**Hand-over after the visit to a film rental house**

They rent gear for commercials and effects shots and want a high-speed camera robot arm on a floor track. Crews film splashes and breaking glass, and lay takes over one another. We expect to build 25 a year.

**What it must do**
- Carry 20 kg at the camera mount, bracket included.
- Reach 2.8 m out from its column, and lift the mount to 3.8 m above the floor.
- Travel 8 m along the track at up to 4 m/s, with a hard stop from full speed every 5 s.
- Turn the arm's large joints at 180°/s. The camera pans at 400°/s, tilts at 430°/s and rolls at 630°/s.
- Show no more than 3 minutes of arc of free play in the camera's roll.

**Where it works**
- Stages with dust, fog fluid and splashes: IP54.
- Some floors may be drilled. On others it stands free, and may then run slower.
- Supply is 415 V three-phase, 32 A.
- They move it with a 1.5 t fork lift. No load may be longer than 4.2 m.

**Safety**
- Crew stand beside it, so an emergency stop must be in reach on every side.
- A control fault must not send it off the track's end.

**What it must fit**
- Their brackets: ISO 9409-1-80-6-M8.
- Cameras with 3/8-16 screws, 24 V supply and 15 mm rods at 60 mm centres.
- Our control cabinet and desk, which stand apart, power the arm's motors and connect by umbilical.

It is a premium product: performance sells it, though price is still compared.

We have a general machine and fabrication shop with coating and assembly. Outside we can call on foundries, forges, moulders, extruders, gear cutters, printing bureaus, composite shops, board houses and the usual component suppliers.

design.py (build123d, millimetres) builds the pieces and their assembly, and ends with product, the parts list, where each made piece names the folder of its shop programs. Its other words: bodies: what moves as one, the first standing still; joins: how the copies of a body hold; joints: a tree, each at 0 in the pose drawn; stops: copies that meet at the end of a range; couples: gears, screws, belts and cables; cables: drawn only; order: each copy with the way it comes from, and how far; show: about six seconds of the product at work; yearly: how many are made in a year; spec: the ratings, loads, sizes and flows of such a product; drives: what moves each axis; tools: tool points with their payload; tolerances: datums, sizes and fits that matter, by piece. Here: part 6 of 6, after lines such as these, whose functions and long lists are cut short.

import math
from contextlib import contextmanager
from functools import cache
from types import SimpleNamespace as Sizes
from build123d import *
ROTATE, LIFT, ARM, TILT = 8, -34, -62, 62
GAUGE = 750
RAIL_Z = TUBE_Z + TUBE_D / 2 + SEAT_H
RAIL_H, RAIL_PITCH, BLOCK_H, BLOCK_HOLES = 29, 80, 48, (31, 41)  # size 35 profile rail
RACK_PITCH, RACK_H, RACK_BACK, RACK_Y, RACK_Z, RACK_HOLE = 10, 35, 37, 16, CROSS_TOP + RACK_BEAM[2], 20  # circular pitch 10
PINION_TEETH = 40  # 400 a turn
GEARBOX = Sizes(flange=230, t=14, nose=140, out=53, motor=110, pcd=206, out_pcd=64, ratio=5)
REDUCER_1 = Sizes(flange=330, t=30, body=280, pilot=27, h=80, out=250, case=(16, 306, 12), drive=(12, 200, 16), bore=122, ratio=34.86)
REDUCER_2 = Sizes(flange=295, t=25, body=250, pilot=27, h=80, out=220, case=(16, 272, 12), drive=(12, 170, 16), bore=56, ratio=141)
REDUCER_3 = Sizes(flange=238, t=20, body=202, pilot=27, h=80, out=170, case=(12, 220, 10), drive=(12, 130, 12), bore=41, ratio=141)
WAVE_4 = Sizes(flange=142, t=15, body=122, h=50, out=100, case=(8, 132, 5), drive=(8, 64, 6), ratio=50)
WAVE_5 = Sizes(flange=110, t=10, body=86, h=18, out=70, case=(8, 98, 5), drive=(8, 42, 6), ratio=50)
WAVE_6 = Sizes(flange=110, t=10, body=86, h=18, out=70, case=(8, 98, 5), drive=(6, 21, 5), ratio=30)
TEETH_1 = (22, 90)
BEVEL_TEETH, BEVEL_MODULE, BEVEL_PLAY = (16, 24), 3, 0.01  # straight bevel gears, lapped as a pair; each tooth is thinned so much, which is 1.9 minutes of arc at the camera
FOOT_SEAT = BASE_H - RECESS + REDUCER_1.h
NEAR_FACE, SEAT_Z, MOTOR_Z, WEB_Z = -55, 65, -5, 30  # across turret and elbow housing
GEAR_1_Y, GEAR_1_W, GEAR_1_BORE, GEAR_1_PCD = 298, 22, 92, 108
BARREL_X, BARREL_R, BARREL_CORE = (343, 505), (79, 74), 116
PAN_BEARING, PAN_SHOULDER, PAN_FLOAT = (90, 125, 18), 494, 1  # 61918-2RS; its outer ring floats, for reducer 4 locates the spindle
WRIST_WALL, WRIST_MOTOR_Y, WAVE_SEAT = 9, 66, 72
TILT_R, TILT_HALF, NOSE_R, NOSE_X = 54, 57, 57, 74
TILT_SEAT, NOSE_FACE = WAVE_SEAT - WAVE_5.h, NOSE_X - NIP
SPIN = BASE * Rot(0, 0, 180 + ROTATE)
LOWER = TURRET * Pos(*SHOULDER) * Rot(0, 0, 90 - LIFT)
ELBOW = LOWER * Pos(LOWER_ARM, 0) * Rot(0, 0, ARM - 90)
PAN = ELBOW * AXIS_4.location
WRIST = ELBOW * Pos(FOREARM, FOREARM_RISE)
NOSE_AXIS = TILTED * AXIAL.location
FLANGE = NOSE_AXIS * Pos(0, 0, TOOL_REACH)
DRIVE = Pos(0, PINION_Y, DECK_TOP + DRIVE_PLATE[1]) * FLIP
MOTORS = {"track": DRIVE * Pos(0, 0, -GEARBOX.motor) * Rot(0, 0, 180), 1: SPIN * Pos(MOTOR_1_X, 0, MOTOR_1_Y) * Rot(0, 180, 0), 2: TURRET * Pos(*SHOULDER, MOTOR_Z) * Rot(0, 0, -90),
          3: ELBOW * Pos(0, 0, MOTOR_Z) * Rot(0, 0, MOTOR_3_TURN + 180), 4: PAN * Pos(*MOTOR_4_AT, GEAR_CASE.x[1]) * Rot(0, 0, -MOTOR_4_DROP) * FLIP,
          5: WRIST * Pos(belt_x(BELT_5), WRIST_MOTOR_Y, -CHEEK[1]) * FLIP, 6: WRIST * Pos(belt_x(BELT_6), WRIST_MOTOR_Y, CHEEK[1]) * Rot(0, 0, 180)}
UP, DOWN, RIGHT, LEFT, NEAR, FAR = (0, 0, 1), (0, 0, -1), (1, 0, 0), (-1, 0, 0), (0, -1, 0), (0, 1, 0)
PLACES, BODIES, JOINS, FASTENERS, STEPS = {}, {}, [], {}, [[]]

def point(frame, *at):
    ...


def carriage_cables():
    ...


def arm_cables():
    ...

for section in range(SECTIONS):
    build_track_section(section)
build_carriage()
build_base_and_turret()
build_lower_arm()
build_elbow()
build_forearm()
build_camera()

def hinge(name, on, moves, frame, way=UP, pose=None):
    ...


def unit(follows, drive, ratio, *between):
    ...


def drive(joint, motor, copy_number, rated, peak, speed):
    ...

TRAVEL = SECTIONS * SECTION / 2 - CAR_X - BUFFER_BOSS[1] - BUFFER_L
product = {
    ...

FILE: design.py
    "joints": [
        {"name": "track", "type": "slide", "on": "track", "moves": "carriage", "at": [0, -GAUGE / 2, RAIL_Z + RAIL_H / 2], "axis": list(RIGHT), "range": [-TRAVEL, TRAVEL]},
        hinge("rotate", "carriage", "turret", SPIN * Pos(0, 0, FOOT_SEAT), UP, ROTATE),
        hinge("lift", "turret", "lower arm", LOWER * Pos(0, 0, SEAT_Z), DOWN, LIFT),
        hinge("arm", "lower arm", "elbow", ELBOW * Pos(0, 0, SEAT_Z), UP, ARM),
        hinge("pan", "elbow", "forearm", PAN * Pos(0, 0, PAN_SHOULDER), UP, 0),
        hinge("tilt", "forearm", "wrist", WRIST, DOWN, TILT),
        hinge("roll", "wrist", "flange", NOSE_AXIS * Pos(0, 0, NOSE_X), UP, 0),
        hinge("track pinion", "carriage", "track pinion", DRIVE, DOWN),
        hinge("rotor track", "carriage", "rotor track", MOTORS["track"], DOWN),
        hinge("centre gear", "turret", "centre gear", SPIN * Pos(0, 0, GEAR_1_Y)),
        hinge("rotor 1", "turret", "rotor 1", MOTORS[1], DOWN),
        hinge("rotor 2", "turret", "rotor 2", MOTORS[2], DOWN),
        hinge("rotor 3", "elbow", "rotor 3", MOTORS[3]),
        hinge("wheel 4", "elbow", "wheel 4", PAN * Pos(0, 0, BARREL_X[0])),
        hinge("rotor 4", "elbow", "rotor 4", MOTORS[4], DOWN),
        hinge("pulley 5", "forearm", "pulley 5", WRIST * Pos(0, 0, -WAVE_SEAT), DOWN),
        hinge("rotor 5", "forearm", "rotor 5", MOTORS[5]),
        hinge("bevel pinion", "wrist", "bevel pinion", WRIST * Pos(0, 0, TILT_SEAT)),
        hinge("pulley 6", "forearm", "pulley 6", WRIST * Pos(0, 0, WAVE_SEAT)),
        hinge("rotor 6", "forearm", "rotor 6", MOTORS[6]),
    ],
    # A zone switch meets its flag 1780 before each buffer; from there on the amplifier's safe speed is 1.2 m/s. Elsewhere it trips early enough to have the torque off by 4.2 m/s. The limit switch meets its flag 100 before the buffer.
    # Overspeed, or the limit switch, takes the torque off and closes the brake at once, by the safety relay's instant outputs; the stop loop's delay doesn't apply.
    # The brake alone (5.6 kN after 0.1 s) brings the 1040 kg that move from 4 to 1.1 m/s within the zone. At 1.2 m/s they bring 0.75 kJ to the two buffers, which take 1.6 kJ;
    # even with the limit switch dead and the motor pushing at its peak it is 1.45 kJ. While the hood's key is held, the carriage can creep back off the limit flag.
    # The padded stops of lift and arm lie 2 to 3.5 degrees past their ranges and bear the drives' peak torque; the cabinet's safe limits brake a fast arm before them.
    # Zero is found again from witness labels across each joint and the encoder's angle within one turn; the labels are left off
    # Rotate, pan, tilt and roll have the controller's limits only. The ranges are those of each axis alone, with a bare flange: with the camera on,
    # its bracket meets the wrist at 108 degrees of tilt when roll is 0, and the controller keeps wrist and camera off carriage, track and floor
    "stops": [{"joint": "track", "at": TRAVEL, "between": ["Buffer-1", "End stop-1"]}, {"joint": "track", "at": -TRAVEL, "between": ["Buffer-3", "End stop-3"]}],
    "couples": [
        # An open mesh, set by the drive plate's slots; the pinion runs on from the middle rack onto the outer two.
        {"follows": "track pinion", "drive": "track", "ratio": -360 / (PINION_TEETH * RACK_PITCH), "between": ["Track pinion-1", "Rack-2"]},
        unit("rotor track", "track pinion", GEARBOX.ratio, "Gearbox sun-1", "Gearbox output-1"),
        unit("centre gear", "rotate", REDUCER_1.ratio, "Reducer 1 input-1", "Reducer 1 output-1"),
        {"follows": "rotor 1", "drive": "centre gear", "ratio": -TEETH_1[1] / TEETH_1[0], "between": ["Pinion 1-1", "Centre gear-1"]},
        unit("rotor 2", "lift", REDUCER_2.ratio, "Reducer 2 input-1", "Reducer 2 output-1"),
        unit("rotor 3", "arm", -REDUCER_3.ratio, "Reducer 3 input-1", "Reducer 3 output-1"),
        unit("wheel 4", "pan", -WAVE_4.ratio, "Reducer 4 wave generator-1", "Reducer 4 output-1"),
        {"follows": "rotor 4", "drive": "wheel 4", "between": ["Motor pulley-1", "Reducer pulley-1"], "belt": "Belt 4-1"},
        unit("pulley 5", "tilt", -WAVE_5.ratio, "Reducer 5 wave generator-1", "Reducer 5 output-1"),
        {"follows": "rotor 5", "drive": "pulley 5", "between": ["Pulley 24-1", "Pulley 32-1"], "belt": "Belt 5-1"},
        {"follows": "bevel pinion", "drive": "roll", "ratio": -BEVEL_TEETH[1] / BEVEL_TEETH[0], "between": ["Bevel pinion-1", "Bevel wheel-1"]},
        unit("pulley 6", "bevel pinion", -WAVE_6.ratio, "Reducer 6 wave generator-1", "Reducer 6 output-1"),
        {"follows": "rotor 6", "drive": "pulley 6", "between": ["Pulley 24-2", "Pulley 24-3"], "belt": "Belt 6-1"},
    ],
    # Each rating is the lesser of the motor's through its gearing and the reducer's own. The large motors give their peak up to 3000 rpm, and less above;
    # the controller shares the supply between the axes, and slows a move whose load would pass a rating. It caps what they draw at 23 kW, and holds the arm to half speed and acceleration until a key confirms the floor anchors. The carriage is up to speed in 0.6 s.
    "drives": [drive("track", "180 long", 1, 3570, 7000, 4000), drive("rotate", 180, 1, 1960, 4900, 180), drive("lift", 180, 2, 3700, 9300, 180), drive("arm", 130, 1, 1380, 3400, 180),
               drive("pan", 80, 1, 99, 280, 400), drive("tilt", 60, 1, 51, 127, 430), drive("roll", 60, 2, 40, 75, 630) | {"with": "tilt"}],

    "tools": [{"on": "Tool flange-1", "at": point(FLANGE, 0, 0, 0), "payload_kg": 20}],
    "tolerances": {"together": [["Mounting plate", "Base"], ["End flange", "End flange"], ["Top frame", "Mounting plate"]]},
    "order": STEPS[0],
    # The control cabinet, with the six arm amplifiers, stands apart; it and its umbilical, which plugs into three sockets in the carriage's rear wall, are left off
    # 415 V three-phase, 32 A: mains inlet, C 32 A breaker, two contactors in series, track amplifier (33 A, 70 A peak), track motor, by 4 x 4 mm2. Without the controller's cap the peak would be 30 kW, for tenths of a second.
    #   The 18 ohm resistor takes 31 kW at 750 V, and a stop from full speed (7.6 kJ) every 4 s. Its cut-out lies in the common return of both contactors' coils,
    #   so that it takes the mains off even if the amplifier's chopper has shorted. Two fans draw 240 m3/h through the deck and the rear wall's vents, across the electrics, then under
    #   the heat shield, and blow it out at both ends: the resistor's 1.9 kW and 0.8 kW of other losses warm it by 34 K, of which the electrics see 10.
    # 24 V 10 A, taken ahead of the contactors: 2 A breaker, power supply, stop board; from there by a fuse each to the safety relay and contactor coils (2 A),
    #   the amplifier's control, brake and encoder (3 A), the two fans (3 A), and the lamp and displays (0.5 A).
    # Stop loop, two channels with test pulses of their own: safety relay, stop board, the four hood buttons, then through the signal socket the desk's and cabinet's buttons, the eight on floor stands, which are left off, and any guard, and back.
    #   An open loop or an unplugged umbilical brakes all axes under power; 0.7 s later separate outputs open each contactor and take the two-channel enables from the track amplifier
    #   and the cabinet, and all seven brakes close. The contactors' mirror contacts are read back. The hood's lit button only acknowledges a stop; the drives restart when the desk's reset is let go.
    # Track: motor and brake (24 V 1 A) from the amplifier by one cable, encoder and home switch to its inputs, network from the signal socket; the two zone switches, the limit switch and the key go to the safety relay.
    # Axes 1 and 2 (24 A, 70 A peak, brakes 24 V 1 A): the cabinet's amplifiers, thick trunk, base socket, a 4 x 2.5 mm2 cable with brake pair each.
    # Axes 3 (11 A, 28 A peak), 4 (4.4 A, 17 A peak), 5 and 6 (2.5 A, 9 A peak), brakes 24 V 0.4 A: thick trunk, upper harness, junction block, a cable each.
    # Encoders, 5 V: thin trunk, then a cable each to axes 1 and 2, and the upper harness to axes 3 to 6; the battery board keeps their counts with 3 V.
    # Camera, 24 V 6 A and a CAN bus from the cabinet: upper harness, power board in the elbow box, then the 12 V sockets and, through the slip ring in axis 6, the camera and the two lens motors.
    # Video, sync and trigger: the base's camera socket and the thin trunk, upper harness, junction block, slip ring, camera.
    # Earth: deck, base, elbow housing, both lids and all four hoods each have a wire on a screw or stud of its own, and each motor cable has a core.
    # The upper harness's cores are drawn as one cable, and cable ties are left off
    "cables": carriage_cables() + arm_cables(),
    "show": [{"move": {"track": -1200, "lift": 75, "arm": 50, "tilt": -25}, "seconds": 1.4},
             {"move": {"track": 1500, "rotate": 150, "lift": 45, "arm": 40, "tilt": 5, "roll": -150}, "seconds": 1.8},
             {"move": {"track": 600, "rotate": 70, "lift": 30, "arm": 140, "pan": 110, "tilt": -10, "roll": 120}, "seconds": 1.4},
             {"move": {"track": 0, "rotate": 0, "lift": 0, "arm": 0, "pan": 0, "tilt": 0, "roll": 0}, "seconds": 1.6}],
    # IP54 holds for the gear cavities, motors and lower arm; the carriage, the two sheet boxes and the cable ways through base and wrist are open
    "spec": {"grams": 1928000, "volts": 415, "watts": 23000, "ip": 54},
}
